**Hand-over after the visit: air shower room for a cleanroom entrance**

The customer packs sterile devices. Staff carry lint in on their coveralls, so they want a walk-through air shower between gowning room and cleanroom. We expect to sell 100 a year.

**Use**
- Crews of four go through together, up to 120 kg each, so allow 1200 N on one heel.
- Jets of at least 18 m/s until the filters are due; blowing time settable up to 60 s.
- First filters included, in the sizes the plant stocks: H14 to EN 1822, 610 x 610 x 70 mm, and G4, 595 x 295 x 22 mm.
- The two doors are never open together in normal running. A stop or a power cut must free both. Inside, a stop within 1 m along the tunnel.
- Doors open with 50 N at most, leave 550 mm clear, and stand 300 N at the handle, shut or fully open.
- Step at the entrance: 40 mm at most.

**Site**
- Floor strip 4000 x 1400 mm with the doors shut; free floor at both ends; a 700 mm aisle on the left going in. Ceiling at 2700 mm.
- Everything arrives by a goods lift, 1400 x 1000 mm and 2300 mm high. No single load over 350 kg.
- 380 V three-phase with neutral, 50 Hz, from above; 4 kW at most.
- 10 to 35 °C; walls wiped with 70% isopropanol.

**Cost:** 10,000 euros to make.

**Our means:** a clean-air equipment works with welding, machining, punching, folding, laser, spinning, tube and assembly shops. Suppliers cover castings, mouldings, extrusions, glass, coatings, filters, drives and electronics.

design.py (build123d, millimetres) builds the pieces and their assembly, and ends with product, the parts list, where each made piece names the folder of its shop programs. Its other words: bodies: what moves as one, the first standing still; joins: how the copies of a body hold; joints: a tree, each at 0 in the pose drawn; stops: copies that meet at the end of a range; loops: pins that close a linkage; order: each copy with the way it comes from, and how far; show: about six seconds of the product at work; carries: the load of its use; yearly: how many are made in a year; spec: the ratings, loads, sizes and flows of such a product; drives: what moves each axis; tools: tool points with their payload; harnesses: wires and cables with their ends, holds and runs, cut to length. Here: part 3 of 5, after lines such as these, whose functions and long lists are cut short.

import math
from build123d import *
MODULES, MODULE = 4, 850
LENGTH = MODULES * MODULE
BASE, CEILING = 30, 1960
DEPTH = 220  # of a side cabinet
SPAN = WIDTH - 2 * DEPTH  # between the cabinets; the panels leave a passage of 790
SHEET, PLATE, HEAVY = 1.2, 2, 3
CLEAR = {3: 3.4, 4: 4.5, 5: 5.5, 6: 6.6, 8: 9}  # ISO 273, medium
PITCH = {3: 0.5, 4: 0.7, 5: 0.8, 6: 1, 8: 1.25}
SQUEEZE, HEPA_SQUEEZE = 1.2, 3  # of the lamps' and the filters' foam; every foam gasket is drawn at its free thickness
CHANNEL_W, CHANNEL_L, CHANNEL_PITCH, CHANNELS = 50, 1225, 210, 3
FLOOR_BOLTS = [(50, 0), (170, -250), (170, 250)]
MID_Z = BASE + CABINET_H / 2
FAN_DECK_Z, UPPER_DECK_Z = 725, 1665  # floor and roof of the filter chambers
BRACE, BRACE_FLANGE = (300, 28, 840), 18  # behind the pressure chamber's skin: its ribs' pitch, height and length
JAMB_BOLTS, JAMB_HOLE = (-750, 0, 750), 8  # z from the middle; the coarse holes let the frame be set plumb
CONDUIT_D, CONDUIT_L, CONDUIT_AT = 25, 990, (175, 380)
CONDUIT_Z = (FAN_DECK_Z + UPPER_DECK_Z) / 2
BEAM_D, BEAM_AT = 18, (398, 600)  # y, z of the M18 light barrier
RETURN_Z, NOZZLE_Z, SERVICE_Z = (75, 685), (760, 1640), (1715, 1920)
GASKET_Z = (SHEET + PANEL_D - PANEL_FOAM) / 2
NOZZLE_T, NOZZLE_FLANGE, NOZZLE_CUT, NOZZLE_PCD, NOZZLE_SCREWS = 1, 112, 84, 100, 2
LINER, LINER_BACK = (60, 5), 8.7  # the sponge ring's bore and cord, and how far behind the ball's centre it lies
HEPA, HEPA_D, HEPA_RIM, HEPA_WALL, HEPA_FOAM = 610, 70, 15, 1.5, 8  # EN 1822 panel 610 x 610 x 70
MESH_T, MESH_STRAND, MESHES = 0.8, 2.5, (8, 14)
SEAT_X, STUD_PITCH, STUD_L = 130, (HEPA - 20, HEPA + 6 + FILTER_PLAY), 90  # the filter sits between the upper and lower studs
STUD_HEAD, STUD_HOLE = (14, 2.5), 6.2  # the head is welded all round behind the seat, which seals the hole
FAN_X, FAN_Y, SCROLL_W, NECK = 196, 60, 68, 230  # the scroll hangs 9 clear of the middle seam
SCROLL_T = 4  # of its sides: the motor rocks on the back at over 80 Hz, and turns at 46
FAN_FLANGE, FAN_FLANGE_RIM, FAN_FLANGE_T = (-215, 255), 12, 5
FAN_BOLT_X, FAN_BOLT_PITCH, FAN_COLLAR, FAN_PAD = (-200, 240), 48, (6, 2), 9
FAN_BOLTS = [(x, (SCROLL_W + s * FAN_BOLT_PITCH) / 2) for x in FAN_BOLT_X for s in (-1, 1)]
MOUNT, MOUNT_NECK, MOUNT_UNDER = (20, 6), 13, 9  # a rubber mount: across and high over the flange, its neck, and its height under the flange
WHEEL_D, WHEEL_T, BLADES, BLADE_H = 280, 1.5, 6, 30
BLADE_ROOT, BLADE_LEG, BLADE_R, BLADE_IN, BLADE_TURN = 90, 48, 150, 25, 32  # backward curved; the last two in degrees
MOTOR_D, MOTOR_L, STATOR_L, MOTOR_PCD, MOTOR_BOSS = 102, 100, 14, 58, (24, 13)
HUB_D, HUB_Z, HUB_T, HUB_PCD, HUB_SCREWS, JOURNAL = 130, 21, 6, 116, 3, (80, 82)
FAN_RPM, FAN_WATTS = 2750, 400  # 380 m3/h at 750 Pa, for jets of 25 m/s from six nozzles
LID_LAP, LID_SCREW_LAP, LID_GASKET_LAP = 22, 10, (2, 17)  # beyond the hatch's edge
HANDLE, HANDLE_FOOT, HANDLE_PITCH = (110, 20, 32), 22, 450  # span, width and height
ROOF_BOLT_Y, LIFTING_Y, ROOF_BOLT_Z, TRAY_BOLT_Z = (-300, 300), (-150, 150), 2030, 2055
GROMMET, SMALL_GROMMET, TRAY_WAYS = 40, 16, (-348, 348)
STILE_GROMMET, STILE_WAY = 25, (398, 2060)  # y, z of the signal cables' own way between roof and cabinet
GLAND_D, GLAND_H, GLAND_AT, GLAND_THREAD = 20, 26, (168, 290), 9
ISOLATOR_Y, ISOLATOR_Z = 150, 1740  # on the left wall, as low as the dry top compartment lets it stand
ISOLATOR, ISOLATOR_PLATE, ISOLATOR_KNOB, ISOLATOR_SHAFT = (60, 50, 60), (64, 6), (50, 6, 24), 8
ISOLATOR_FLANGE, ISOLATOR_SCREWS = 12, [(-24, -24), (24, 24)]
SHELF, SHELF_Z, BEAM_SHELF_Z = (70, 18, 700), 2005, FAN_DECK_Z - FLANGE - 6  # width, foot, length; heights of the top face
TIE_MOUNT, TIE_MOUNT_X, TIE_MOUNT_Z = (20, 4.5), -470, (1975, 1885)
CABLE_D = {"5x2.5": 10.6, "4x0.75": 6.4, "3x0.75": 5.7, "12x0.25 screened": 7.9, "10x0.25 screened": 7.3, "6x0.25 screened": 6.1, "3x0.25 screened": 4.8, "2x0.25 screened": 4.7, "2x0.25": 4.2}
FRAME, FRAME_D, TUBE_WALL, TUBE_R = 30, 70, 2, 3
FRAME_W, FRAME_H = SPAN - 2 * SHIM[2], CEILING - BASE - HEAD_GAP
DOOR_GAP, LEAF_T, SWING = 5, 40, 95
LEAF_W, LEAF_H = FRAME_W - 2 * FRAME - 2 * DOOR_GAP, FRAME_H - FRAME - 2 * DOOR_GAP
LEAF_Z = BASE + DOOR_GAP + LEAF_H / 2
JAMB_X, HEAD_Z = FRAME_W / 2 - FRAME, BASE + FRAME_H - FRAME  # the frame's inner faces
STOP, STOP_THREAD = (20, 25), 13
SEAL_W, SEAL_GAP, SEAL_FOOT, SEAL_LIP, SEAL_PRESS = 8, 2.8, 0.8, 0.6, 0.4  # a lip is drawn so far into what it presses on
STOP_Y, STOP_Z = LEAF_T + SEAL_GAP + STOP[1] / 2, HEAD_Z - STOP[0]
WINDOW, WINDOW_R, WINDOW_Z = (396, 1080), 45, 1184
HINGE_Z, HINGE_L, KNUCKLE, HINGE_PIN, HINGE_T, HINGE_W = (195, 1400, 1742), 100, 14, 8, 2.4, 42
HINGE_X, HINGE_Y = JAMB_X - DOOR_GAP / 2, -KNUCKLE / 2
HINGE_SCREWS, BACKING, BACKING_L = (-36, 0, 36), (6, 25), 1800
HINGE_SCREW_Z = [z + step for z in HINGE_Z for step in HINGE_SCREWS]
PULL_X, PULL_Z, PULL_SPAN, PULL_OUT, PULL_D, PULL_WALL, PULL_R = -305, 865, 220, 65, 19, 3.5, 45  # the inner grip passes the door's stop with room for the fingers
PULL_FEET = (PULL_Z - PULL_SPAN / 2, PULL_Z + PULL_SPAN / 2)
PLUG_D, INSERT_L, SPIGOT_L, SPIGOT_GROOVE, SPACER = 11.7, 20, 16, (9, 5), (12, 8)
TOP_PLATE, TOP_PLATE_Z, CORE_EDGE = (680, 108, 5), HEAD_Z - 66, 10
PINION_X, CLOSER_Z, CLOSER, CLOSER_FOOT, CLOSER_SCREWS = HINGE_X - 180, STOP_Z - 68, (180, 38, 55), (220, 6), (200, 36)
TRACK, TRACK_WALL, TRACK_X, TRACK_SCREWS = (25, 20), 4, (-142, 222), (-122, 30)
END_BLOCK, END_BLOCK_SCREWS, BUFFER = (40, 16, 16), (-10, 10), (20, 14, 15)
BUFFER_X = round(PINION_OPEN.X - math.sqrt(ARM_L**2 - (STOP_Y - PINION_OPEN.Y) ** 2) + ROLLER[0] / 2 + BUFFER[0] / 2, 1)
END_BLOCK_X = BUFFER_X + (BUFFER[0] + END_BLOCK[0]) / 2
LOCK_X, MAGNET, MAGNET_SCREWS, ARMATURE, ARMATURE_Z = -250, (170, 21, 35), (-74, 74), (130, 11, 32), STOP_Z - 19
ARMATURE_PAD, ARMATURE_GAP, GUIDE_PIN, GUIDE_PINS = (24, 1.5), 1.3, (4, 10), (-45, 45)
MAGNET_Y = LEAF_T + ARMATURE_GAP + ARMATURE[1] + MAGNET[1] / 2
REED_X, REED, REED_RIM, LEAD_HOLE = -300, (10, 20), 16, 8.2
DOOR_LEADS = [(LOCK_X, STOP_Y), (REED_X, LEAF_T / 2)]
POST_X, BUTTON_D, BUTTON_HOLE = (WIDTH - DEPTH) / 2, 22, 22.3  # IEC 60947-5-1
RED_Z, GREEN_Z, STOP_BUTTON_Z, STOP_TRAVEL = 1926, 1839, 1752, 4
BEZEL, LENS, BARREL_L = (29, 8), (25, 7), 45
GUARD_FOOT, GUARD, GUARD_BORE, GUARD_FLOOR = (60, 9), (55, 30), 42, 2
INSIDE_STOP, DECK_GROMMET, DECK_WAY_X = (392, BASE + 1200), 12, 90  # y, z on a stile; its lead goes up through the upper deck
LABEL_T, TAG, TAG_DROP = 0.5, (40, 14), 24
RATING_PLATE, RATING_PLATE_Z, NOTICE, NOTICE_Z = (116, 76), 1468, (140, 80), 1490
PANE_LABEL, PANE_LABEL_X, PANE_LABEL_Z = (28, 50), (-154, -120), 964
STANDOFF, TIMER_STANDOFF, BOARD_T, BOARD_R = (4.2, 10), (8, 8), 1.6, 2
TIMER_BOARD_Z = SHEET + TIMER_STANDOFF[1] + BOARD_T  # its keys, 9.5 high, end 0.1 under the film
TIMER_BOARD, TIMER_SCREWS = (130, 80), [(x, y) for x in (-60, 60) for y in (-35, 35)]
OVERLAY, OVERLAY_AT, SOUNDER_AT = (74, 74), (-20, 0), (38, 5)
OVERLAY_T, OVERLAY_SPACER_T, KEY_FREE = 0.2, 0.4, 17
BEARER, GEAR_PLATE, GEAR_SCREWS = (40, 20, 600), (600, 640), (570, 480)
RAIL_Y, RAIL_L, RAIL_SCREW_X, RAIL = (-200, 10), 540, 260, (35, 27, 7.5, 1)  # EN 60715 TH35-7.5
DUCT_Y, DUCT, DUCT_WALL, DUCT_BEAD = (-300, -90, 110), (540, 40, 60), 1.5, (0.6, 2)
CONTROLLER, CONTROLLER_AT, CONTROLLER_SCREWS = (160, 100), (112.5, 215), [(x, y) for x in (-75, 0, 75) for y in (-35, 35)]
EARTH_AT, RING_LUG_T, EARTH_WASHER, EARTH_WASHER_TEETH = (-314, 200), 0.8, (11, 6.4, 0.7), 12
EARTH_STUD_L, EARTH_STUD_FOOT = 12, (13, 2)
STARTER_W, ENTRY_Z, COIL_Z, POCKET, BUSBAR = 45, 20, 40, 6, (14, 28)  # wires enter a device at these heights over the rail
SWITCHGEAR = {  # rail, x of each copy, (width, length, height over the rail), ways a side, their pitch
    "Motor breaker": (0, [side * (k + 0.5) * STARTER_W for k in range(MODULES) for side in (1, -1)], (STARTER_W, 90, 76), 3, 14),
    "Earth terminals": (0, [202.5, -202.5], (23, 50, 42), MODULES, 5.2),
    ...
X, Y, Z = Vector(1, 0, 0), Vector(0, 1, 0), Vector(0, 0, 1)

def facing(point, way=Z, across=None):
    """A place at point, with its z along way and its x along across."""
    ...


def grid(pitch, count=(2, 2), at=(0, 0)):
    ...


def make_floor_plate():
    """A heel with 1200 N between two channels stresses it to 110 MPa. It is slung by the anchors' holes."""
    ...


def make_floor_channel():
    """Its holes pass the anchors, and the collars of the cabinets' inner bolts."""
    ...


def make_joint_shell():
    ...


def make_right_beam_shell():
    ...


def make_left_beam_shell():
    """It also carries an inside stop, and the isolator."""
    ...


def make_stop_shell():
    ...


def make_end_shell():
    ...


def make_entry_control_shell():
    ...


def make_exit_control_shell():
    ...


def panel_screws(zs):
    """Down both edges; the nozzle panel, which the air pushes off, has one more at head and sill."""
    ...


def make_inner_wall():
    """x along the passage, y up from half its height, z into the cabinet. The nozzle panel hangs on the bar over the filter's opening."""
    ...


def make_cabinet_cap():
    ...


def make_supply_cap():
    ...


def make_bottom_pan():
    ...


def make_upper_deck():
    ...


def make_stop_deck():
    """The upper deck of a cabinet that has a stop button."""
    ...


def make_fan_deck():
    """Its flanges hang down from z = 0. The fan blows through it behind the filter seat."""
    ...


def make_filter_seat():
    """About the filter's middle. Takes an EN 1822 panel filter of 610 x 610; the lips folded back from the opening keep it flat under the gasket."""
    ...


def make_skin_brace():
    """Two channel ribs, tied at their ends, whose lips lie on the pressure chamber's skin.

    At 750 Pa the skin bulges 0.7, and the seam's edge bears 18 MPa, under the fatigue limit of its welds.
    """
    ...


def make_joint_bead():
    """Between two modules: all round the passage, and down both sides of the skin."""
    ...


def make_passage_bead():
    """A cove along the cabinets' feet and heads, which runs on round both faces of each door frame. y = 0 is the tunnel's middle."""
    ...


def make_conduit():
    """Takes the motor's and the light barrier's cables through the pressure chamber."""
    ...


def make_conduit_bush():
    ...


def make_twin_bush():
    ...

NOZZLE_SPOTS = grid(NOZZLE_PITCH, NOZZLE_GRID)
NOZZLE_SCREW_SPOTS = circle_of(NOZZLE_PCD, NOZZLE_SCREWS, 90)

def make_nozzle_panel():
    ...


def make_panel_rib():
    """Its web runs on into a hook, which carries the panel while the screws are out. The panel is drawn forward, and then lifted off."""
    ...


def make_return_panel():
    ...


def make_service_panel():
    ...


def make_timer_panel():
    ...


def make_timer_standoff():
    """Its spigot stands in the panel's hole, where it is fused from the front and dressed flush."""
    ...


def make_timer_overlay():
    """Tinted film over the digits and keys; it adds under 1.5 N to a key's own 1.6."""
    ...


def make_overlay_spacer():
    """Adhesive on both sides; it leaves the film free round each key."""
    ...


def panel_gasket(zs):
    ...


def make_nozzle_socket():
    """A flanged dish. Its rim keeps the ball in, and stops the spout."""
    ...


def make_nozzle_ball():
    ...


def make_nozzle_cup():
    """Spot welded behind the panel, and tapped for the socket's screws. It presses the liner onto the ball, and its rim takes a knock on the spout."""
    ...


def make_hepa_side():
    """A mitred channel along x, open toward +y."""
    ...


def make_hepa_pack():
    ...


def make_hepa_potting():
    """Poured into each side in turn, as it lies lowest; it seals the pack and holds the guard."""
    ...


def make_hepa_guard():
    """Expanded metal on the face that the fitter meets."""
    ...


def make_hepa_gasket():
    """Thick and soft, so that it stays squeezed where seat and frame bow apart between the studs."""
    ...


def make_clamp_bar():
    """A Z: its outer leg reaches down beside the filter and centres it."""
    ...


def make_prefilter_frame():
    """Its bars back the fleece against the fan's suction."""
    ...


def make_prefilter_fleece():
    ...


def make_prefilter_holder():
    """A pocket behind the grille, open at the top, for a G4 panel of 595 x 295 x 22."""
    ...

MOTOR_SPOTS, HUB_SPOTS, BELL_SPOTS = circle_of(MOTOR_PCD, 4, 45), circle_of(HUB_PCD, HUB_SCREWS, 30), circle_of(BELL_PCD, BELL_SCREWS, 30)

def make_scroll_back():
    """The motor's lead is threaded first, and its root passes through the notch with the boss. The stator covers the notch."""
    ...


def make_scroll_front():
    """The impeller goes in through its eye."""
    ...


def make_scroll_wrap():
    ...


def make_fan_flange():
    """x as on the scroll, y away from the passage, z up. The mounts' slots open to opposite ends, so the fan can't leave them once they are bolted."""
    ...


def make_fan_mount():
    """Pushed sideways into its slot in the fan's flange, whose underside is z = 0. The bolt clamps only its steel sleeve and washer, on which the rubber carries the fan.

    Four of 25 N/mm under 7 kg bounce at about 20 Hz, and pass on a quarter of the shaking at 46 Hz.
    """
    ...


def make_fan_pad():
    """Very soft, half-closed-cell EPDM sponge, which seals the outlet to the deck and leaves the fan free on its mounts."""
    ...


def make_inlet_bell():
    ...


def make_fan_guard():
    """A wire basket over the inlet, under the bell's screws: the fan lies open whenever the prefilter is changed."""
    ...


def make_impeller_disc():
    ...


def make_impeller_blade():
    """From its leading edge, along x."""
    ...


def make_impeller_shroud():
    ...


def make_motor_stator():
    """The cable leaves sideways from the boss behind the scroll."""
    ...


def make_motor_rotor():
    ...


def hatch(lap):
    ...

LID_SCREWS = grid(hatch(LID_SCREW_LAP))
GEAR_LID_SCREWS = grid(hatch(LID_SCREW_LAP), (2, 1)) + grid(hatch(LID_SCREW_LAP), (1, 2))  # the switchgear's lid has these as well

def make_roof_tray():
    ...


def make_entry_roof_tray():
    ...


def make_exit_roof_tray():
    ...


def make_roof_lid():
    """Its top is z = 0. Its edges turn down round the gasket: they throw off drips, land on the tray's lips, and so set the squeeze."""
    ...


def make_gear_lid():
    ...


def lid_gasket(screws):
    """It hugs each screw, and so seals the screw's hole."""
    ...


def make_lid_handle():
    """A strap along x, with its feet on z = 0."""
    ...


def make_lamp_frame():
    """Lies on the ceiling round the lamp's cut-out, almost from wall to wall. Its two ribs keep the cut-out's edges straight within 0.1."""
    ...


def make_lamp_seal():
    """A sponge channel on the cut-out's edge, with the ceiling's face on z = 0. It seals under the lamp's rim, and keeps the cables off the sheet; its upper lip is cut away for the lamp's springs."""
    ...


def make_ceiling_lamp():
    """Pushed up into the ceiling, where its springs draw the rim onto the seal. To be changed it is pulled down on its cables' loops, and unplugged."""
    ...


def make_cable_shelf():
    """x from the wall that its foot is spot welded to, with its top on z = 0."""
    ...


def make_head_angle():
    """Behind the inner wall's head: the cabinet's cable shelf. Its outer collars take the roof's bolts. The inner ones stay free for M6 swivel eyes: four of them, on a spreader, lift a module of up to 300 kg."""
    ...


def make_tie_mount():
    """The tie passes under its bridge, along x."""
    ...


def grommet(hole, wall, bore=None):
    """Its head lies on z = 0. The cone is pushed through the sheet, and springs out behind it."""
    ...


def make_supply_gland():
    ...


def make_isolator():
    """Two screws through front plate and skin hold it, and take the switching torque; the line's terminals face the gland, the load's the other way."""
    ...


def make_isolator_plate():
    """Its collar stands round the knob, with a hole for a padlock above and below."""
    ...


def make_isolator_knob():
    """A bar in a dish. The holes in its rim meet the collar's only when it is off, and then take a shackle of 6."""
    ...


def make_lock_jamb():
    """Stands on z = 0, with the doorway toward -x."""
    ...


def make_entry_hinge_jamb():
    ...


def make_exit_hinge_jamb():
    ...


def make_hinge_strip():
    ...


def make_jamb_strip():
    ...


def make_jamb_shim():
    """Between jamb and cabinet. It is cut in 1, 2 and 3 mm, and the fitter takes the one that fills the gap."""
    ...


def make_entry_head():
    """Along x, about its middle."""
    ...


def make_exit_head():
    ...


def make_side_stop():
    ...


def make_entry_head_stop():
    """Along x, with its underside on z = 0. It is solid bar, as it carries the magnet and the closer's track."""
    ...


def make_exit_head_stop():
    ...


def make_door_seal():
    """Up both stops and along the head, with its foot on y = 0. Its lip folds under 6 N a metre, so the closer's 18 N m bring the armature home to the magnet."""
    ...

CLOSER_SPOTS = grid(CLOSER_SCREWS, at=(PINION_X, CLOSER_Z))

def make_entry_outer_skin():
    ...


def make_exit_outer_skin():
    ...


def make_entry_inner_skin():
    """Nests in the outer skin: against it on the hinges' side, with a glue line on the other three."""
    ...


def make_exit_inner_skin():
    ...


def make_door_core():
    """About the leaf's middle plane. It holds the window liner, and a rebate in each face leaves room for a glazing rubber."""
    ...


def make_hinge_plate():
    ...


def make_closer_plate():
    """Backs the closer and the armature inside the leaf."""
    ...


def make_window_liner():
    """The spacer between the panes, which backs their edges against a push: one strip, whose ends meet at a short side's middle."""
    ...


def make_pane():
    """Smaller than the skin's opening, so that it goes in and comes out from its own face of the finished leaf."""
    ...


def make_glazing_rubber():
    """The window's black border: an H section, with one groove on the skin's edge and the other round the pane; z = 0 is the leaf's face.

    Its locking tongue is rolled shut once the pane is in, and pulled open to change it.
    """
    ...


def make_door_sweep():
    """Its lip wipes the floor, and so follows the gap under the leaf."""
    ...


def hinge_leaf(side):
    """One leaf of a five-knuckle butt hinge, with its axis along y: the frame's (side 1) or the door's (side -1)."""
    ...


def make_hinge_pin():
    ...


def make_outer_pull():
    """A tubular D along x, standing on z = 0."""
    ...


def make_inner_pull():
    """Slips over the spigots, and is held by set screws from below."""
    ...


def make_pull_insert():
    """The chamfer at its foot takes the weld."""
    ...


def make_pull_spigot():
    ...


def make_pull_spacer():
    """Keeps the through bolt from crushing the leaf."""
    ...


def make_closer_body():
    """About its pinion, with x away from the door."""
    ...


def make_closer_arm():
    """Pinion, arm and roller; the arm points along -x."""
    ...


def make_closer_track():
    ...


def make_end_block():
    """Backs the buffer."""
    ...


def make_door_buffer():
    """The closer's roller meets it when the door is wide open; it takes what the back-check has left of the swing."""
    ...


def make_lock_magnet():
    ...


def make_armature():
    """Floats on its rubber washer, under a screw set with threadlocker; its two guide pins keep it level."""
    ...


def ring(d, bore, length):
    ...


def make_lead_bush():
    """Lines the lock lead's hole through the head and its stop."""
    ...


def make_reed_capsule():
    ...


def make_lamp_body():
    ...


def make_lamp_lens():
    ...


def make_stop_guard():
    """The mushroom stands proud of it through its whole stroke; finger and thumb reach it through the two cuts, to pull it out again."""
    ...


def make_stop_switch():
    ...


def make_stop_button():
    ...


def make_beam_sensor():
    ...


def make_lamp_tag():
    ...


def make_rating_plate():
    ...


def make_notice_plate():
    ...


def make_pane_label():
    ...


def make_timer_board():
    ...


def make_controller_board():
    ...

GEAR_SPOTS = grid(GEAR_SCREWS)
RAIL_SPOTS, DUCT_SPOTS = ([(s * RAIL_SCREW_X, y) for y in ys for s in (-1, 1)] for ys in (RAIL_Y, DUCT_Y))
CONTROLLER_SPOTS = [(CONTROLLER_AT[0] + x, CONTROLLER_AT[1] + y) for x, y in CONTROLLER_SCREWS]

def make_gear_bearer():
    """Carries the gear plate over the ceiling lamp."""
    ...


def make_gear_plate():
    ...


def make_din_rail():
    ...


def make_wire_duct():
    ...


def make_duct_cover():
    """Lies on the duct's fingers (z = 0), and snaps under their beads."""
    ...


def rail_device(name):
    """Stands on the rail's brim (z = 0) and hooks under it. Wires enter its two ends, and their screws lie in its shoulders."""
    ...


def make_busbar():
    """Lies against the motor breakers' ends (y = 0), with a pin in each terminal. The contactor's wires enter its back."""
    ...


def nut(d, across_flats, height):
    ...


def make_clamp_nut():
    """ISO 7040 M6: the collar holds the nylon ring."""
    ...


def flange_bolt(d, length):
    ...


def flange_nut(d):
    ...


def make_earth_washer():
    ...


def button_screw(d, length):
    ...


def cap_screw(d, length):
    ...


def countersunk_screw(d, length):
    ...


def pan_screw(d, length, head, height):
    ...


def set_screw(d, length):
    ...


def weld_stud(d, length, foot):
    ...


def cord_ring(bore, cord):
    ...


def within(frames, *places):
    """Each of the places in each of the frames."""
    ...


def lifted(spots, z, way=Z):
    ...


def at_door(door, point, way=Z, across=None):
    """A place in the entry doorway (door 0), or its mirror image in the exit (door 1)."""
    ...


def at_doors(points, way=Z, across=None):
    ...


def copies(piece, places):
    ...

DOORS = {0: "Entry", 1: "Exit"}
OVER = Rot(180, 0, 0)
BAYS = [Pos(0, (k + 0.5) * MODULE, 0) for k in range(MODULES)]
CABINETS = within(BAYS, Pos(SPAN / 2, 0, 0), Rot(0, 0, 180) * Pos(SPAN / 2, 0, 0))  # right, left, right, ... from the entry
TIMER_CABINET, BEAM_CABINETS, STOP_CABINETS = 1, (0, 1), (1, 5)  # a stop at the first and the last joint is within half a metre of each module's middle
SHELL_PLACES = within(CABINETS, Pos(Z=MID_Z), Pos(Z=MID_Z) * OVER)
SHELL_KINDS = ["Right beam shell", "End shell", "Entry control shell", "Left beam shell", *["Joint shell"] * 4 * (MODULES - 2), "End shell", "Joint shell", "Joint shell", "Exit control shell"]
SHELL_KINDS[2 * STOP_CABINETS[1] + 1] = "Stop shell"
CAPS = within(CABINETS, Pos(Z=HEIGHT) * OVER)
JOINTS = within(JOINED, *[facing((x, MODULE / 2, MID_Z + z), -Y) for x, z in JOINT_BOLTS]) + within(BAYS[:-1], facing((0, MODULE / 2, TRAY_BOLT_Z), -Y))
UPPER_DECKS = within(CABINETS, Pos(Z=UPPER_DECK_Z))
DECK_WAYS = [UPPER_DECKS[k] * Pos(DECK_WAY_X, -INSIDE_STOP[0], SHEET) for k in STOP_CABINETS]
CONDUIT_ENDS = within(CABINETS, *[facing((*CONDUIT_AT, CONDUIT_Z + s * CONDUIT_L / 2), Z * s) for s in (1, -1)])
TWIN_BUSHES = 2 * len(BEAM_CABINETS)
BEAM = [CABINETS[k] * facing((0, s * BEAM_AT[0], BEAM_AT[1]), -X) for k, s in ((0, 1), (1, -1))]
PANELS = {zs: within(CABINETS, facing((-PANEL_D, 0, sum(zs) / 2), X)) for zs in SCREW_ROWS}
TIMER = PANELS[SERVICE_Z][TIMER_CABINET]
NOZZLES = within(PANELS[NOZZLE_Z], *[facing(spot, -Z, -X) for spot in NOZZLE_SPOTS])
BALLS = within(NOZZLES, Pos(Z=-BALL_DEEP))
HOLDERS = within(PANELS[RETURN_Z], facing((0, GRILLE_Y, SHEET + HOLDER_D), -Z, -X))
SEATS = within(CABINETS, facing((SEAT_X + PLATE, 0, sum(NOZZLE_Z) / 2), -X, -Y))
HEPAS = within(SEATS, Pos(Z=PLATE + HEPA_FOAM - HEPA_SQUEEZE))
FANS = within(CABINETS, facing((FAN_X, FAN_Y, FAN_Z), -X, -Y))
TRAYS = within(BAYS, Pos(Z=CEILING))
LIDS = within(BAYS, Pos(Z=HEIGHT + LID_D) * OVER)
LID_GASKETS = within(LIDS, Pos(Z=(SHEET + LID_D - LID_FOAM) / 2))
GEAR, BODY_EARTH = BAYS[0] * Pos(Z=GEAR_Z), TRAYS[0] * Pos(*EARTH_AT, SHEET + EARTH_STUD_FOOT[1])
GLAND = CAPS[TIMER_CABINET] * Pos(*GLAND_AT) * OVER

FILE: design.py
MAIN_SWITCH = CABINETS[TIMER_CABINET] * facing((DEPTH, -ISOLATOR_Y, ISOLATOR_Z), X, -Z)
BUSBAR_PLACE = GEAR * Pos(0, RAIL_Y[0] + SWITCHGEAR["Motor breaker"][2][1] / 2, RAIL[2] + ENTRY_Z)
ROOF_SHELVES = within(CABINETS, Pos(-SHEET, 0, SHELF_Z) * Rot(Z=180))
HEAD_ANGLES = within(CABINETS, Pos(SHEET, 0, SHELF_Z))
CROSS_SHELF = BAYS[0] * Pos(0, MODULE / 2 - SHEET, SHELF_Z) * Rot(Z=-90)
BEAM_SHELF = CABINETS[TIMER_CABINET] * Pos(SHEET, 0, BEAM_SHELF_Z)
SHELVES = [*ROOF_SHELVES, CROSS_SHELF, BEAM_SHELF]
STILE_WAYS = [CABINETS[k] * facing((-SHEET, s * STILE_WAY[0], STILE_WAY[1]), -X) for k, s in ((1, 1), (-1, -1), (0, 1), (1, -1))]  # to both posts, the emitter and the timer
TIE_MOUNTS = at_doors([(TIE_MOUNT_X, SHEET, z) for z in TIE_MOUNT_Z], Y)
PILOTS = at_doors([(-POST_X, 0, RED_Z), (-POST_X, 0, GREEN_Z)], -Y)
STOPS = at_doors([(-POST_X, 0, STOP_BUTTON_Z)], -Y) + [CABINETS[k] * facing((0, -INSIDE_STOP[0], INSIDE_STOP[1]), -X) for k in STOP_CABINETS]
HINGES = at_doors([(HINGE_X, HINGE_Y, z) for z in HINGE_Z], Y)
GLAZINGS = within(at_doors([(0, 0, WINDOW_Z)], Y), Rot(), Pos(Z=LEAF_T) * OVER)
BEHIND = Pos(Z=-SHEET) * OVER  # a nut on the back of the sheet


def shells(kind):
    return [place for place, name in zip(SHELL_PLACES, SHELL_KINDS) if name == kind]


def without(places, *cabinets):
    return [place for k, place in enumerate(places) if k not in cabinets]


def on_rail(name):
    rail, xs = SWITCHGEAR[name][:2]
    return copies(rail_device(name), [GEAR * Pos(x, RAIL_Y[rail], RAIL[2]) for x in xs])


if __name__ == "__main__":
    assembly = Compound(children=[
        *copies(make_floor_plate(), within(BAYS, Pos(Z=BASE) * OVER)),  # Floor plate
        *copies(make_floor_channel(), within(BAYS, *[facing((*spot, BASE - HEAVY), -Z, Y) for spot in grid((0, CHANNEL_PITCH), (1, CHANNELS))])),  # Floor channel
        *copies(make_joint_shell(), shells("Joint shell")),  # Joint shell
        *copies(make_end_shell(), shells("End shell")),  # End shell
        CABINETS[0] * Pos(Z=MID_Z) * make_right_beam_shell(),  # Right beam shell-1
        CABINETS[1] * Pos(Z=MID_Z) * make_left_beam_shell(),  # Left beam shell-1
        CABINETS[STOP_CABINETS[1]] * Pos(Z=MID_Z) * make_stop_shell(),  # Stop shell-1
        CABINETS[1] * Pos(Z=MID_Z) * make_entry_control_shell(),  # Entry control shell-1
        CABINETS[-1] * Pos(Z=MID_Z) * make_exit_control_shell(),  # Exit control shell-1
        *copies(make_inner_wall(), within(CABINETS, facing((0, 0, MID_Z), X))),  # Inner wall
        *copies(make_head_angle(), HEAD_ANGLES),  # Head angle
        *copies(make_bottom_pan(), within(CABINETS, Pos(Z=BASE))),  # Bottom pan
        *copies(make_fan_deck(), within(CABINETS, Pos(Z=FAN_DECK_Z))),  # Fan deck
        *copies(make_upper_deck(), without(UPPER_DECKS, *STOP_CABINETS)),  # Upper deck
        *copies(make_stop_deck(), [UPPER_DECKS[k] for k in STOP_CABINETS]),  # Stop deck
        *copies(make_cabinet_cap(), without(CAPS, TIMER_CABINET)),  # Cabinet cap
        CAPS[TIMER_CABINET] * make_supply_cap(),  # Supply cap-1
        *copies(make_filter_seat(), SEATS),  # Filter seat
        *copies(make_skin_brace(), within(CABINETS, facing((DEPTH - SHEET - BRACE[1], 0, CONDUIT_Z), X, Z))),  # Skin brace
        *copies(make_conduit(), within(CABINETS, Pos(*CONDUIT_AT, CONDUIT_Z))),  # Conduit
        *copies(make_twin_bush(), CONDUIT_ENDS[:TWIN_BUSHES]),  # Twin bush
        *copies(make_conduit_bush(), CONDUIT_ENDS[TWIN_BUSHES:]),  # Conduit bush
        *copies(grommet(DECK_GROMMET, SHEET, CABLE_D["2x0.25"]), DECK_WAYS),  # Deck grommet
        *copies(flange_bolt(6, 10), within(CABINETS, *lifted(FLOOR_BOLTS, BASE + SHEET))),  # Floor bolt
        *copies(flange_bolt(8, 16), within(JOINTS, Pos(Z=SHEET))),  # Joint bolt
        *copies(flange_nut(8), within(JOINTS, BEHIND)),  # Joint nut
        *copies(make_joint_bead(), within(BAYS[:-1], Pos(Y=MODULE / 2))),  # Joint bead
        Pos(Y=LENGTH / 2) * make_passage_bead(),  # Passage bead-1

        *copies(make_scroll_back(), within(FANS, Pos(Z=-SCROLL_T))),  # Scroll back
        *copies(make_scroll_wrap(), FANS),  # Scroll wrap
        *copies(make_scroll_front(), within(FANS, Pos(Z=SCROLL_W))),  # Scroll front
        *copies(make_fan_flange(), within(FANS, facing((0, NECK, 0), Y))),  # Fan flange
        *copies(make_fan_pad(), within(FANS, facing((0, NECK + FAN_FLANGE_T - (FAN_PAD - MOUNT[1]) / 2, 0), Y))),  # Fan pad
        *copies(make_fan_mount(), within(FANS, *[facing((x, NECK, z), Y) for x, z in FAN_BOLTS])),  # Fan mount
        *copies(flange_bolt(6, 25), within(FANS, *[facing((x, NECK - MOUNT_UNDER, z), -Y) for x, z in FAN_BOLTS])),  # Fan bolt
        *copies(make_motor_stator(), FANS),  # Motor stator
        *copies(make_motor_rotor(), FANS),  # Motor rotor
        *copies(button_screw(5, 12), within(FANS, *lifted(MOTOR_SPOTS, -SCROLL_T, -Z))),  # Motor screw
        *copies(make_impeller_disc(), within(FANS, Pos(Z=HUB_Z))),  # Impeller disc
        *copies(make_impeller_blade(), within(FANS, *[Rot(Z=360 * k / BLADES) * Pos(BLADE_ROOT, 0, HUB_Z + PLATE) * Rot(Z=BLADE_IN - 90) for k in range(BLADES)])),  # Impeller blade
        *copies(make_impeller_shroud(), within(FANS, Pos(Z=HUB_Z + PLATE + BLADE_H))),  # Impeller shroud
        *copies(button_screw(5, 8), within(FANS, *lifted(HUB_SPOTS, HUB_Z + PLATE))),  # Impeller screw
        *copies(make_inlet_bell(), within(FANS, Pos(Z=SCROLL_W + SCROLL_T))),  # Inlet bell
        *copies(make_fan_guard(), within(FANS, Pos(Z=SCROLL_W + SCROLL_T + WHEEL_T))),  # Fan guard
        *copies(button_screw(4, 8), within(FANS, *lifted(BELL_SPOTS, SCROLL_W + SCROLL_T + 2 * WHEEL_T))),  # Bell screw

        *copies(make_hepa_side(), within(HEPAS, *[Rot(Z=90 * k) * Pos(Y=-HEPA / 2) for k in range(4)])),  # HEPA side
        *copies(make_hepa_pack(), HEPAS),  # HEPA filter pack
        *copies(make_hepa_potting(), HEPAS),  # HEPA potting
        *copies(make_hepa_guard(), within(HEPAS, Pos(Z=HEPA_D - HEPA_WALL - MESH_T))),  # HEPA guard
        *copies(make_hepa_gasket(), within(HEPAS, Pos(Z=HEPA_SQUEEZE / 2 - HEPA_FOAM))),  # HEPA gasket
        *copies(weld_stud(6, STUD_HEAD[1] + STUD_L, STUD_HEAD), within(SEATS, *lifted(grid(STUD_PITCH), -STUD_HEAD[1]))),  # Clamp stud
        *copies(make_clamp_bar(), within(HEPAS, *[Rot(Z=turn) * Pos(STUD_PITCH[0] / 2, 0, HEPA_D) for turn in (0, 180)])),  # Clamp bar
        *copies(make_clamp_nut(), within(HEPAS, *lifted(grid(STUD_PITCH), HEPA_D + PLATE))),  # Clamp nut

        *copies(make_nozzle_panel(), PANELS[NOZZLE_Z]),  # Nozzle panel
        *copies(make_panel_rib(), within(PANELS[NOZZLE_Z], Pos(Z=SHEET))),  # Panel rib
        *copies(panel_gasket(NOZZLE_Z), within(PANELS[NOZZLE_Z], Pos(Z=GASKET_Z))),  # Nozzle panel gasket
        *copies(button_screw(4, 12), within(PANELS[NOZZLE_Z], *lifted(panel_screws(NOZZLE_Z), 0, -Z))),  # Nozzle panel screw
        *copies(make_nozzle_socket(), NOZZLES),  # Nozzle socket
        *copies(make_nozzle_ball(), BALLS),  # Nozzle ball
        *copies(cord_ring(*LINER), within(BALLS, Pos(Z=-LINER_BACK))),  # Nozzle liner
        *copies(make_nozzle_cup(), within(NOZZLES, Pos(Z=-SHEET))),  # Nozzle cup
        *copies(button_screw(4, 8), within(NOZZLES, *lifted(NOZZLE_SCREW_SPOTS, NOZZLE_T))),  # Nozzle screw

        *copies(make_return_panel(), PANELS[RETURN_Z]),  # Return panel
        *copies(panel_gasket(RETURN_Z), within(PANELS[RETURN_Z], Pos(Z=GASKET_Z))),  # Return panel gasket
        *copies(button_screw(4, 12), within(PANELS[RETURN_Z], *lifted(panel_screws(RETURN_Z), 0, -Z))),  # Return panel screw
        *copies(make_prefilter_holder(), HOLDERS),  # Prefilter holder
        *copies(make_prefilter_frame(), within(HOLDERS, Pos(Z=SHEET))),  # Prefilter frame
        *copies(make_prefilter_fleece(), within(HOLDERS, Pos(Z=SHEET))),  # Prefilter fleece

        *copies(make_service_panel(), without(PANELS[SERVICE_Z], TIMER_CABINET)),  # Service panel
        TIMER * make_timer_panel(),  # Timer panel-1
        *copies(panel_gasket(SERVICE_Z), within(PANELS[SERVICE_Z], Pos(Z=GASKET_Z))),  # Service panel gasket
        *copies(button_screw(4, 12), within(PANELS[SERVICE_Z], *lifted(panel_screws(SERVICE_Z), 0, -Z))),  # Service panel screw
        TIMER * Pos(Z=-OVERLAY_SPACER_T) * make_overlay_spacer(),  # Overlay spacer-1
        TIMER * facing((*OVERLAY_AT, -OVERLAY_SPACER_T), -Z) * make_timer_overlay(),  # Timer overlay-1
        TIMER * facing((0, 0, TIMER_BOARD_Z), -Z, -X) * make_timer_board(),  # Timer board-1
        *copies(make_timer_standoff(), within([TIMER], *lifted(TIMER_SCREWS, SHEET))),  # Timer standoff
        *copies(ring(STANDOFF[0], 3, STANDOFF[1]), within([GEAR], *lifted(CONTROLLER_SPOTS, -PLATE))),  # Standoff
        *copies(pan_screw(3, 6, 5.6, 2.4), within([TIMER], *lifted(TIMER_SCREWS, TIMER_BOARD_Z)) + within([GEAR], *lifted(CONTROLLER_SPOTS, STANDOFF[1] - PLATE + BOARD_T))),  # Board screw

        TRAYS[0] * make_entry_roof_tray(),  # Entry roof tray-1
        *copies(make_roof_tray(), TRAYS[1:-1]),  # Roof tray
        TRAYS[-1] * make_exit_roof_tray(),  # Exit roof tray-1
        *copies(flange_bolt(6, 10), within(CABINETS, *[facing((-SHEET, y, ROOF_BOLT_Z), -X) for y in ROOF_BOLT_Y])),  # Roof bolt
        LIDS[0] * make_gear_lid(),  # Gear lid-1
        LID_GASKETS[0] * lid_gasket(LID_SCREWS + GEAR_LID_SCREWS),  # Gear lid gasket-1
        *copies(make_lid_handle(), within(LIDS[:1], *[facing(spot, -Z, Y) for spot in grid((HANDLE_PITCH, 0), (2, 1))])),  # Lid handle
        *copies(make_roof_lid(), LIDS[1:]),  # Roof lid
        *copies(lid_gasket(LID_SCREWS), LID_GASKETS[1:]),  # Roof lid gasket
        *copies(button_screw(4, 12), within(LIDS, *lifted(LID_SCREWS, 0, -Z)) + within(LIDS[:1], *lifted(GEAR_LID_SCREWS, 0, -Z))),  # Lid screw
        *copies(make_lamp_frame(), within(TRAYS, Pos(Z=SHEET))),  # Lamp frame
        *copies(make_ceiling_lamp(), within(TRAYS, Pos(Z=SHEET))),  # Ceiling lamp
        *copies(make_lamp_seal(), TRAYS),  # Lamp seal
        *copies(grommet(GROMMET, 2 * SHEET), within(CABINETS, facing((-SHEET, 0, ROOF_BOLT_Z), -X)) + within(BAYS[:-1], *[facing((x, MODULE / 2 + SHEET, ROOF_BOLT_Z), Y) for x in TRAY_WAYS])),  # Grommet
        *copies(grommet(SMALL_GROMMET, SHEET), at_doors([(*lead, CEILING + SHEET) for lead in DOOR_LEADS])),  # Small grommet
        *copies(grommet(STILE_GROMMET, 2 * SHEET), STILE_WAYS),  # Stile grommet
        *copies(make_cable_shelf(), SHELVES),  # Cable shelf
        *copies(make_tie_mount(), TIE_MOUNTS),  # Tie mount
        GLAND * make_supply_gland(),  # Supply gland-1
        GLAND * BEHIND * nut(GLAND_D, 26, 5),  # Gland nut-1
        MAIN_SWITCH * make_isolator(),  # Isolator-1
        MAIN_SWITCH * make_isolator_plate(),  # Isolator plate-1
        *copies(button_screw(4, 16), within([MAIN_SWITCH], *lifted(ISOLATOR_SCREWS, ISOLATOR_PLATE[1]))),  # Isolator screw
        MAIN_SWITCH * Pos(Z=ISOLATOR_PLATE[1]) * make_isolator_knob(),  # Isolator knob-1

        *copies(make_gear_bearer(), within([GEAR], *[facing((*spot, -PLATE), -Z, Y) for spot in grid(GEAR_SCREWS, (1, 2))])),  # Gear bearer
        GEAR * Pos(Z=-PLATE) * make_gear_plate(),  # Gear plate-1
        *copies(make_din_rail(), [GEAR * Pos(Y=y) for y in RAIL_Y]),  # DIN rail
        *copies(make_wire_duct(), [GEAR * Pos(Y=y) for y in DUCT_Y]),  # Wire duct
        *copies(make_duct_cover(), [GEAR * Pos(0, y, DUCT[2]) for y in DUCT_Y]),  # Duct cover
        *copies(button_screw(4, 8), within([GEAR], *lifted(GEAR_SPOTS, 0))),  # Gear plate screw
        *copies(button_screw(4, 8), within([GEAR], *lifted(RAIL_SPOTS, RAIL[3]), *lifted(DUCT_SPOTS, DUCT_WALL))),  # Rail screw
        *on_rail("Supply terminals"),  # Supply terminals
        *on_rail("Fan breaker"),  # Fan breaker
        *on_rail("Control breaker"),  # Control breaker
        *on_rail("Contactor"),  # Contactor
        *on_rail("Power supply"),  # Power supply
        *on_rail("Lamp relay"),  # Lamp relay
        *on_rail("Lamp terminals"),  # Lamp terminals
        *on_rail("Motor breaker"),  # Motor breaker
        *on_rail("Earth terminals"),  # Earth terminals
        BUSBAR_PLACE * make_busbar(),  # Busbar-1
        GEAR * Pos(*CONTROLLER_AT, STANDOFF[1] - PLATE) * make_controller_board(),  # Controller board-1
        BODY_EARTH * Pos(Z=-EARTH_STUD_FOOT[1]) * weld_stud(6, EARTH_STUD_L, EARTH_STUD_FOOT),  # Earth stud-1
        BODY_EARTH * Pos(Z=RING_LUG_T) * make_earth_washer(),  # Earth washer-1
        BODY_EARTH * Pos(Z=RING_LUG_T + EARTH_WASHER[2]) * nut(6, 10, 5.2),  # Earth nut-1

        *copies(make_lock_jamb(), at_doors([(-JAMB_X - FRAME / 2, FRAME_D / 2, BASE)], Z, -X)),  # Lock jamb
        at_door(0, (JAMB_X + FRAME / 2, FRAME_D / 2, BASE)) * make_entry_hinge_jamb(),  # Entry hinge jamb-1
        at_door(1, (JAMB_X + FRAME / 2, FRAME_D / 2, BASE)) * make_exit_hinge_jamb(),  # Exit hinge jamb-1
        *copies(make_hinge_strip(), at_doors([(JAMB_X + TUBE_WALL + BACKING[0] / 2, LEAF_T / 2, BASE)])),  # Hinge strip
        *copies(make_jamb_strip(), at_doors([(s * (FRAME_W / 2 - TUBE_WALL - BACKING[0] / 2), FRAME_D / 2, BASE) for s in (-1, 1)])),  # Jamb strip
        at_door(0, (0, FRAME_D / 2, HEAD_Z + FRAME / 2)) * make_entry_head(),  # Entry head-1
        at_door(1, (0, FRAME_D / 2, HEAD_Z + FRAME / 2)) * make_exit_head(),  # Exit head-1

        *copies(make_side_stop(), at_doors([(s * (JAMB_X - STOP[0] / 2), STOP_Y, BASE) for s in (-1, 1)])),  # Side stop
        at_door(0, (0, STOP_Y, STOP_Z)) * make_entry_head_stop(),  # Entry head stop-1
        at_door(1, (0, STOP_Y, STOP_Z)) * make_exit_head_stop(),  # Exit head stop-1
        *copies(make_jamb_shim(), [at_door(door, (s * FRAME_W / 2, FRAME_D / 2, MID_Z), X * s) for door in DOORS for s in (-1, 1)]),  # Jamb shim
        *copies(flange_bolt(5, 16), [at_door(door, (s * (SPAN / 2 + SHEET), FRAME_D / 2, MID_Z + z), X * s) for door in DOORS for s in (-1, 1) for z in JAMB_BOLTS]),  # Jamb bolt
        *copies(make_door_seal(), [at_door(door, (0, LEAF_T + SEAL_GAP, BASE)) * Rot(Z=180 * door) for door in DOORS]),  # Door seal

        at_door(0, (0, 0, LEAF_Z)) * make_entry_outer_skin(),  # Entry outer skin-1
        at_door(1, (0, 0, LEAF_Z)) * make_exit_outer_skin(),  # Exit outer skin-1
        at_door(0, (0, 0, LEAF_Z)) * make_entry_inner_skin(),  # Entry inner skin-1
        at_door(1, (0, 0, LEAF_Z)) * make_exit_inner_skin(),  # Exit inner skin-1
        *copies(make_door_core(), at_doors([(0, LEAF_T / 2, LEAF_Z)])),  # Door core
        *copies(make_hinge_plate(), at_doors([(LEAF_W / 2 - 2 * SHEET, LEAF_T / 2, z) for z in HINGE_Z], -X)),  # Hinge plate
        *copies(make_closer_plate(), at_doors([(0, LEAF_T - SHEET - TOP_PLATE[2] / 2, TOP_PLATE_Z)])),  # Closer plate
        *copies(make_window_liner(), at_doors([(0, LEAF_T / 2, WINDOW_Z)], Y)),  # Window liner
        *copies(make_pane(), GLAZINGS),  # Pane
        *copies(make_glazing_rubber(), GLAZINGS),  # Glazing rubber
        *copies(make_door_sweep(), at_doors([(0, 0.75 * LEAF_T, BASE + DOOR_GAP)])),  # Door sweep
        *copies(hinge_leaf(1), HINGES),  # Hinge frame leaf
        *copies(hinge_leaf(-1), HINGES),  # Hinge door leaf
        *copies(make_hinge_pin(), at_doors([(HINGE_X, HINGE_Y, z + HINGE_L / 2) for z in HINGE_Z])),  # Hinge pin
        *copies(countersunk_screw(5, 12), at_doors([(JAMB_X - HINGE_T, LEAF_T / 2, z) for z in HINGE_SCREW_Z], -X)),  # Frame hinge screw
        *copies(countersunk_screw(5, 12), at_doors([(LEAF_W / 2 + HINGE_T, LEAF_T / 2, z) for z in HINGE_SCREW_Z], X)),  # Door hinge screw
        *copies(make_outer_pull(), at_doors([(PULL_X, 0, PULL_Z)], -Y, Z)),  # Outer pull
        *copies(make_inner_pull(), at_doors([(PULL_X, LEAF_T, PULL_Z)], Y, Z)),  # Inner pull
        *copies(make_pull_insert(), at_doors([(PULL_X, 0, z) for z in PULL_FEET], -Y)),  # Pull insert
        *copies(make_pull_spigot(), at_doors([(PULL_X, LEAF_T, z) for z in PULL_FEET], Y)),  # Pull spigot
        *copies(make_pull_spacer(), at_doors([(PULL_X, LEAF_T / 2, z) for z in PULL_FEET], Y)),  # Pull spacer
        *copies(cap_screw(6, 70), at_doors([(PULL_X, LEAF_T + SPIGOT_L, z) for z in PULL_FEET], Y)),  # Pull bolt
        *copies(set_screw(4, 5), at_doors([(PULL_X, LEAF_T + SPIGOT_L / 2, z - PULL_D / 2) for z in PULL_FEET], -Z)),  # Pull set screw

        *copies(make_closer_body(), at_doors([(PINION_X, STOP_Y, CLOSER_Z)], Z, Y)),  # Closer body
        *copies(make_closer_arm(), at_doors([(PINION_X, STOP_Y, CLOSER_Z)])),  # Closer arm
        *copies(button_screw(5, 16), at_doors([(x, LEAF_T + CLOSER_FOOT[1], z) for x, z in CLOSER_SPOTS], Y)),  # Closer screw
        *copies(make_closer_track(), at_doors([(0, STOP_Y, STOP_Z)])),  # Closer track
        *copies(button_screw(5, 10), at_doors([(x, STOP_Y, STOP_Z - TRACK_WALL) for x in TRACK_SCREWS], -Z)),  # Track screw
        *copies(make_end_block(), at_doors([(END_BLOCK_X, STOP_Y, STOP_Z - TRACK_WALL)])),  # End block
        *copies(make_door_buffer(), at_doors([(BUFFER_X, STOP_Y, STOP_Z - TRACK_WALL)])),  # Door buffer
        *copies(button_screw(5, 30), at_doors([(END_BLOCK_X + x, STOP_Y, STOP_Z - TRACK_WALL - END_BLOCK[2]) for x in END_BLOCK_SCREWS], -Z)),  # End block screw
        *copies(make_lock_magnet(), at_doors([(LOCK_X, MAGNET_Y, STOP_Z)])),  # Lock magnet
        *copies(make_lead_bush(), at_doors([(*DOOR_LEADS[0], HEAD_Z + TUBE_WALL)])),  # Lead bush
        *copies(cap_screw(5, 40), at_doors([(LOCK_X + x, MAGNET_Y, STOP_Z - MAGNET[2]) for x in MAGNET_SCREWS], -Z)),  # Magnet screw
        *copies(make_armature(), at_doors([(LOCK_X, LEAF_T + ARMATURE_GAP, ARMATURE_Z)], Y)),  # Armature
        *copies(ring(ARMATURE_PAD[0], CLEAR[5], ARMATURE_PAD[1]), at_doors([(LOCK_X, LEAF_T, ARMATURE_Z)], Y)),  # Armature washer
        *copies(countersunk_screw(5, 20), at_doors([(LOCK_X, LEAF_T + ARMATURE_GAP + ARMATURE[1], ARMATURE_Z)], Y)),  # Armature screw
        *copies(make_reed_capsule(), at_doors([(REED_X, LEAF_T / 2, HEAD_Z)], -Z)),  # Reed contact
        *copies(make_reed_capsule(), at_doors([(REED_X, LEAF_T / 2, HEAD_Z - DOOR_GAP)])),  # Reed magnet

        *copies(make_lamp_body(), PILOTS),  # Pilot lamp
        *copies(make_lamp_lens(), within(PILOTS[0::2], Pos(Z=BEZEL[1]))),  # Red lens
        *copies(make_lamp_lens(), within(PILOTS[1::2], Pos(Z=BEZEL[1]))),  # Green lens
        *copies(make_stop_guard(), STOPS),  # Stop guard
        *copies(make_stop_switch(), within(STOPS, Pos(Z=GUARD_FLOOR))),  # Stop switch
        *copies(make_stop_button(), within(STOPS, Pos(Z=GUARD_FLOOR))),  # Stop button
        *copies(ring(BEZEL[0], BUTTON_D, BEZEL[1]), within(PILOTS + STOPS, BEHIND)),  # Locking ring
        BEAM[0] * make_beam_sensor(),  # Beam emitter-1
        BEAM[1] * make_beam_sensor(),  # Beam receiver-1
        *copies(nut(BEAM_D, 24, 4), within(BEAM, BEHIND)),  # Beam nut
        *copies(make_lamp_tag(), at_doors([(-POST_X, 0, z - TAG_DROP) for z in (RED_Z, GREEN_Z)], -Y)),  # Lamp tag
        at_door(0, (-POST_X, 0, RATING_PLATE_Z), -Y) * make_rating_plate(),  # Rating plate-1
        at_door(0, (POST_X, 0, NOTICE_Z), -Y) * make_notice_plate(),  # Notice plate-1
        at_door(0, (PANE_LABEL_X[0], 0, PANE_LABEL_Z), -Y) * make_pane_label(),  # Green label-1
        at_door(0, (PANE_LABEL_X[1], 0, PANE_LABEL_Z), -Y) * make_pane_label(),  # Yellow label-1
    ])


# ---------------------------------------------------------------- the product
STAINLESS, ALUMINIUM, PROFILE = "stainless steel 304", "aluminium 5052-H32", "aluminium 6063-T6"
BRUSHED, POLISHED = "brushed stainless steel", "polished stainless steel"
CABINET_NUMBERS, NOZZLES_EACH = range(len(CABINETS)), len(NOZZLE_SPOTS)
FAN_TORQUE = round(FAN_WATTS / (FAN_RPM * math.pi / 30), 1)


def made(material, finish, *names, folder=None):
    return {name: {"folder": folder or name.lower().replace(" ", "_"), "material": material, "finish": finish} for name in names}


def standard(size, *names):
    return {name: {"bought": size, "finish": "stainless steel", "material": STAINLESS} for name in names}


def bought(what, material, finish, grams, **more):
    return {"bought": what, "material": material, "finish": finish, "grams": grams, **more}


def threads(d, pitch, z0, z1, spots=((0, 0),), male=False):
    return [{"male": male, "d": d, "pitch": pitch, "from": [*spot, z0], "to": [*spot, z1]} for spot in spots]


def bought_bolt(d, length, locked, grams):
    return bought(f"hexagon flange bolt DIN 6921 M{d} x {length}, {locked}", STAINLESS, "stainless steel", grams, threads=threads(d, PITCH[d], 0, -length, male=True))


def nth(piece, k=0, each=1):
    """The copies of a piece in the kth of several like groups."""
    return [f"{piece}-{k * each + i + 1}" for i in range(each)]


def one(piece, k=0):
    return f"{piece}-{k + 1}"


def point(frame, at=(0, 0, 0)):
    return [round(v, 3) for v in (frame * Pos(at)).position]


def heading(frame, way=Z):
    return [round(v, 6) for v in (frame * Pos(way)).position - frame.position]


def put(names, frame=None, way=Z, travel=30):
    step = {"put": [names] if isinstance(names, str) else names}
    return step if frame is None else {**step, "from": heading(frame, way), "travel": travel}


def led(names, frame, *moves):
    """Put in by several straight moves, given from its place outward."""
    return {**put(names), "path": [heading(frame, move) for move in moves]}


def from_passage(names, cabinet, *moves):
    """Brought down the passage and in through an opening of the cabinet's inner wall."""
    return led(names, cabinet, *moves, X * -SPAN / 2)


def poured(names):
    return {**put(names), "in_place": "poured"}


def group(name, *steps):
    return {"group": name, "steps": list(steps)}


def joined(kind, firsts, seconds):
    listed = lambda names: [names] if isinstance(names, str) else names
    return [[a, b, kind] for a in listed(firsts) for b in listed(seconds)]


MOTOR = "external-rotor motor 380 V three-phase 400 W 2750 rpm, with sealed ball bearings"
HINGE = "stainless butt hinge 100 x 84 x 2.4, five knuckles, with a drop-in pin"
CLOSER_UNIT = "hydraulic door closer EN 1154 size 3, with back-check from 70 degrees and a heavy slide arm"
PILOT = "LED pilot lamp 22 mm 24 V 0.5 W"
EMERGENCY = "emergency stop switch 22 mm, latching mushroom, pull to release, direct-opening NC contact 24 V 5 A"
DISCONNECT = "rotary isolator switch 4-pole 400 V 25 A, padlockable when off, with earth terminal, front mounting by two M4 in brass inserts"
PANEL_TAPE = "soft EPDM sponge tape 20 x 5, self-adhesive, laid as a frame {} x {}"

pieces = {
    **made(STAINLESS, BRUSHED, "Floor plate", "Floor channel", *SHELL_KINDS, "Inner wall", "Head angle", "Bottom pan", "Fan deck", "Upper deck", "Stop deck", "Cabinet cap", "Supply cap", "Filter seat", "Skin brace", "Conduit",
           "Jamb shim", "Clamp bar", "Nozzle panel", "Panel rib", "Nozzle cup", "Return panel", "Prefilter holder", "Service panel", "Timer panel",
           "Entry roof tray", "Roof tray", "Exit roof tray", "Lamp frame", "Roof lid", "Gear lid", "Lid handle", "Gear bearer", "Cable shelf", "Hinge strip", "Jamb strip", "Side stop", "Hinge plate", "Closer plate", "Window liner",
           "Pull insert", "Pull spigot", "Pull spacer", *[f"{door} {piece}" for door in DOORS.values() for piece in ("outer skin", "inner skin", "head stop")]),
    **made(STAINLESS, POLISHED, "Nozzle socket", "Nozzle ball", "Outer pull", "Inner pull", "Lock jamb", *[f"{door} {piece}" for door in DOORS.values() for piece in ("hinge jamb", "head")]),
    **made(ALUMINIUM, "aluminium", "Scroll back", "Scroll wrap", "Scroll front", "Fan flange", "Impeller disc", "Impeller blade", "Impeller shroud", "Inlet bell", "Prefilter frame"),
    **made(PROFILE, "anodised aluminium", "HEPA side", "Closer track"),
    **made("aluminium 6061-T6", "aluminium", "End block"),
    **made("galvanised steel DX51D", "zinc steel", "Gear plate"),
    **made("foam", "black foam", "Fan pad"),
    **made("cast polyurethane", "#ece6d2 plastic", "HEPA potting"),
    **made("PC", "#4a1414 plastic", "Timer overlay"),
    **made("PET", "black plastic", "Overlay spacer"),
    **made("PET", "#1479dc plastic", "Lamp tag", "Notice plate"),
    **made("PET", "#dfe3e6 plastic", "Rating plate"),
    **made("PET", "#3fae8c plastic", "Green label", folder="pane_label"),
    **made("PET", "#f0ec1c plastic", "Yellow label", folder="pane_label"),
    **made("FR4", "green plastic", "Controller board", "Timer board"),
    # Serrated flanges spread the load on the thin sheet, and carry the earth from box to box. What shakes or bears on foam is locked in its thread.
    "Joint bolt": bought_bolt(8, 16, "serrated", 15),
    "Floor bolt": bought_bolt(6, 10, "serrated", 6),
    "Roof bolt": bought_bolt(6, 10, "serrated", 6),
    "Jamb bolt": bought_bolt(5, 16, "serrated", 5),
    "Fan bolt": bought_bolt(6, 25, "with a locking patch", 9),
    "Joint nut": bought("hexagon flange nut DIN 6923 M8, serrated", STAINLESS, "stainless steel", 7, threads=threads(8, PITCH[8], 0, 8)),
    "Earth washer": bought("toothed lock washer DIN 6798 A 6.4", STAINLESS, "stainless steel", 0.3),
    **standard("ISO7040 M6", "Clamp nut"),
    **standard("ISO4032 M6", "Earth nut"),
    **standard("ISO7380 M4x8", "Nozzle screw", "Bell screw", "Gear plate screw", "Rail screw"),
    **standard("ISO7380 M4x12", "Nozzle panel screw", "Return panel screw", "Service panel screw", "Lid screw"),
    **standard("ISO7380 M4x16", "Isolator screw"),
    **standard("ISO7380 M5x8", "Impeller screw"),
    **standard("ISO7380 M5x10", "Track screw"),
    **standard("ISO7380 M5x12", "Motor screw"),
    **standard("ISO7380 M5x16", "Closer screw"),
    **standard("ISO7380 M5x30", "End block screw"),
    **standard("ISO10642 M5x12", "Frame hinge screw", "Door hinge screw"),
    **standard("ISO10642 M5x20", "Armature screw"),
    **standard("ISO4762 M5x40", "Magnet screw"),
    **standard("ISO4762 M6x70", "Pull bolt"),
    **standard("ISO4026 M4x5", "Pull set screw"),
    **standard("ISO7045 M3x6", "Board screw"),
    "Clamp stud": bought(f"weld screw M6 x {STUD_L}, with a flat round head", STAINLESS, "stainless steel", 19, threads=threads(6, PITCH[6], STUD_HEAD[1] + STUD_L, STUD_L / 2, male=True)),
    "Earth stud": bought(f"earthing weld stud M6 x {EARTH_STUD_L}, with a contact flange", STAINLESS, "stainless steel", 4, threads=threads(6, PITCH[6], EARTH_STUD_L, EARTH_STUD_FOOT[1], male=True)),
    "Timer standoff": bought("blind weld standoff 8 x M3 x 8, with a spigot", STAINLESS, "stainless steel", 3, threads=threads(3, PITCH[3], TIMER_STANDOFF[1], 2)),
    **standard(f"STANDOFF M3x{STANDOFF[1]}", "Standoff"),
    "Nozzle liner": bought("soft skinned EPDM sponge cord of {1}, joined to a ring of {0}".format(*LINER), "foam", "black foam", 1),
    "Fan mount": bought("anti-vibration bush mount 20 x 20, 25 N/mm, bonded to a steel sleeve and washer, for M6", "rubber CR", "black rubber", 11),
    "Conduit bush": bought("slit cable bush for a tube of 25, for one cable", "rubber EPDM", "black rubber", 7),
    "Twin bush": bought("slit cable bush for a tube of 25, for two cables", "rubber EPDM", "black rubber", 7),
    "Deck grommet": bought("airtight snap-in grommet for a hole of 12 and a cable of 4", "rubber EPDM", "black rubber", 1),
    "Lamp seal": bought("very soft skinned EPDM sponge edge channel for 1.2 mm sheet, with a cushion of 4, joined to a frame 650 x 116", "foam", "light grey foam", 15),
    **{f"{name} lid gasket": bought("soft closed-cell EPDM sponge tape 15 x 8, self-adhesive, laid as a frame {} x {}".format(*hatch(LID_GASKET_LAP[1])), "foam", "black foam", 35) for name in ("Gear", "Roof")},
    "Door buffer": bought("polyurethane buffer 20 x 14 x 15, 80 Shore A", "rubber PU", "black rubber", 5),
    "Passage bead": bought("polyurethane cleanroom sealant, gunned bead, 32 m", "rubber PU", "light grey rubber", 450),
    "Motor stator": bought(MOTOR, "aluminium", "aluminium", 2300, threads=threads(5, PITCH[5], 0, STATOR_L - 2, MOTOR_SPOTS)),
    "Motor rotor": bought(MOTOR, "steel", "black paint", 1700, threads=threads(5, PITCH[5], HUB_Z, HUB_Z - HUB_T, HUB_SPOTS)),
    "HEPA filter pack": bought("H14 glass-fibre filter medium, mini-pleat pack 607 x 607 x 56", "filter paper", "white", 1500),
    "HEPA guard": bought("expanded aluminium mesh 607 x 607 x 0.8, powder coated", "aluminium", "white paint", 130),
    "Fan guard": bought("wire finger guard, basket 200 x 36, gaps of 7, three feet", STAINLESS, POLISHED, 280),
    "Joint bead": bought("polyurethane cleanroom sealant, gunned bead, 10 m", "rubber PU", "light grey rubber", 45),
    "HEPA gasket": bought("soft closed-cell EPDM sponge tape 15 x 8, 20 kPa at 25%, self-adhesive, laid as a frame 610 x 610", "foam", "black foam", 27),
    "Prefilter fleece": bought("G4 polyester filter medium, pad 593 x 293 x 22", "felt", "white felt", 90),
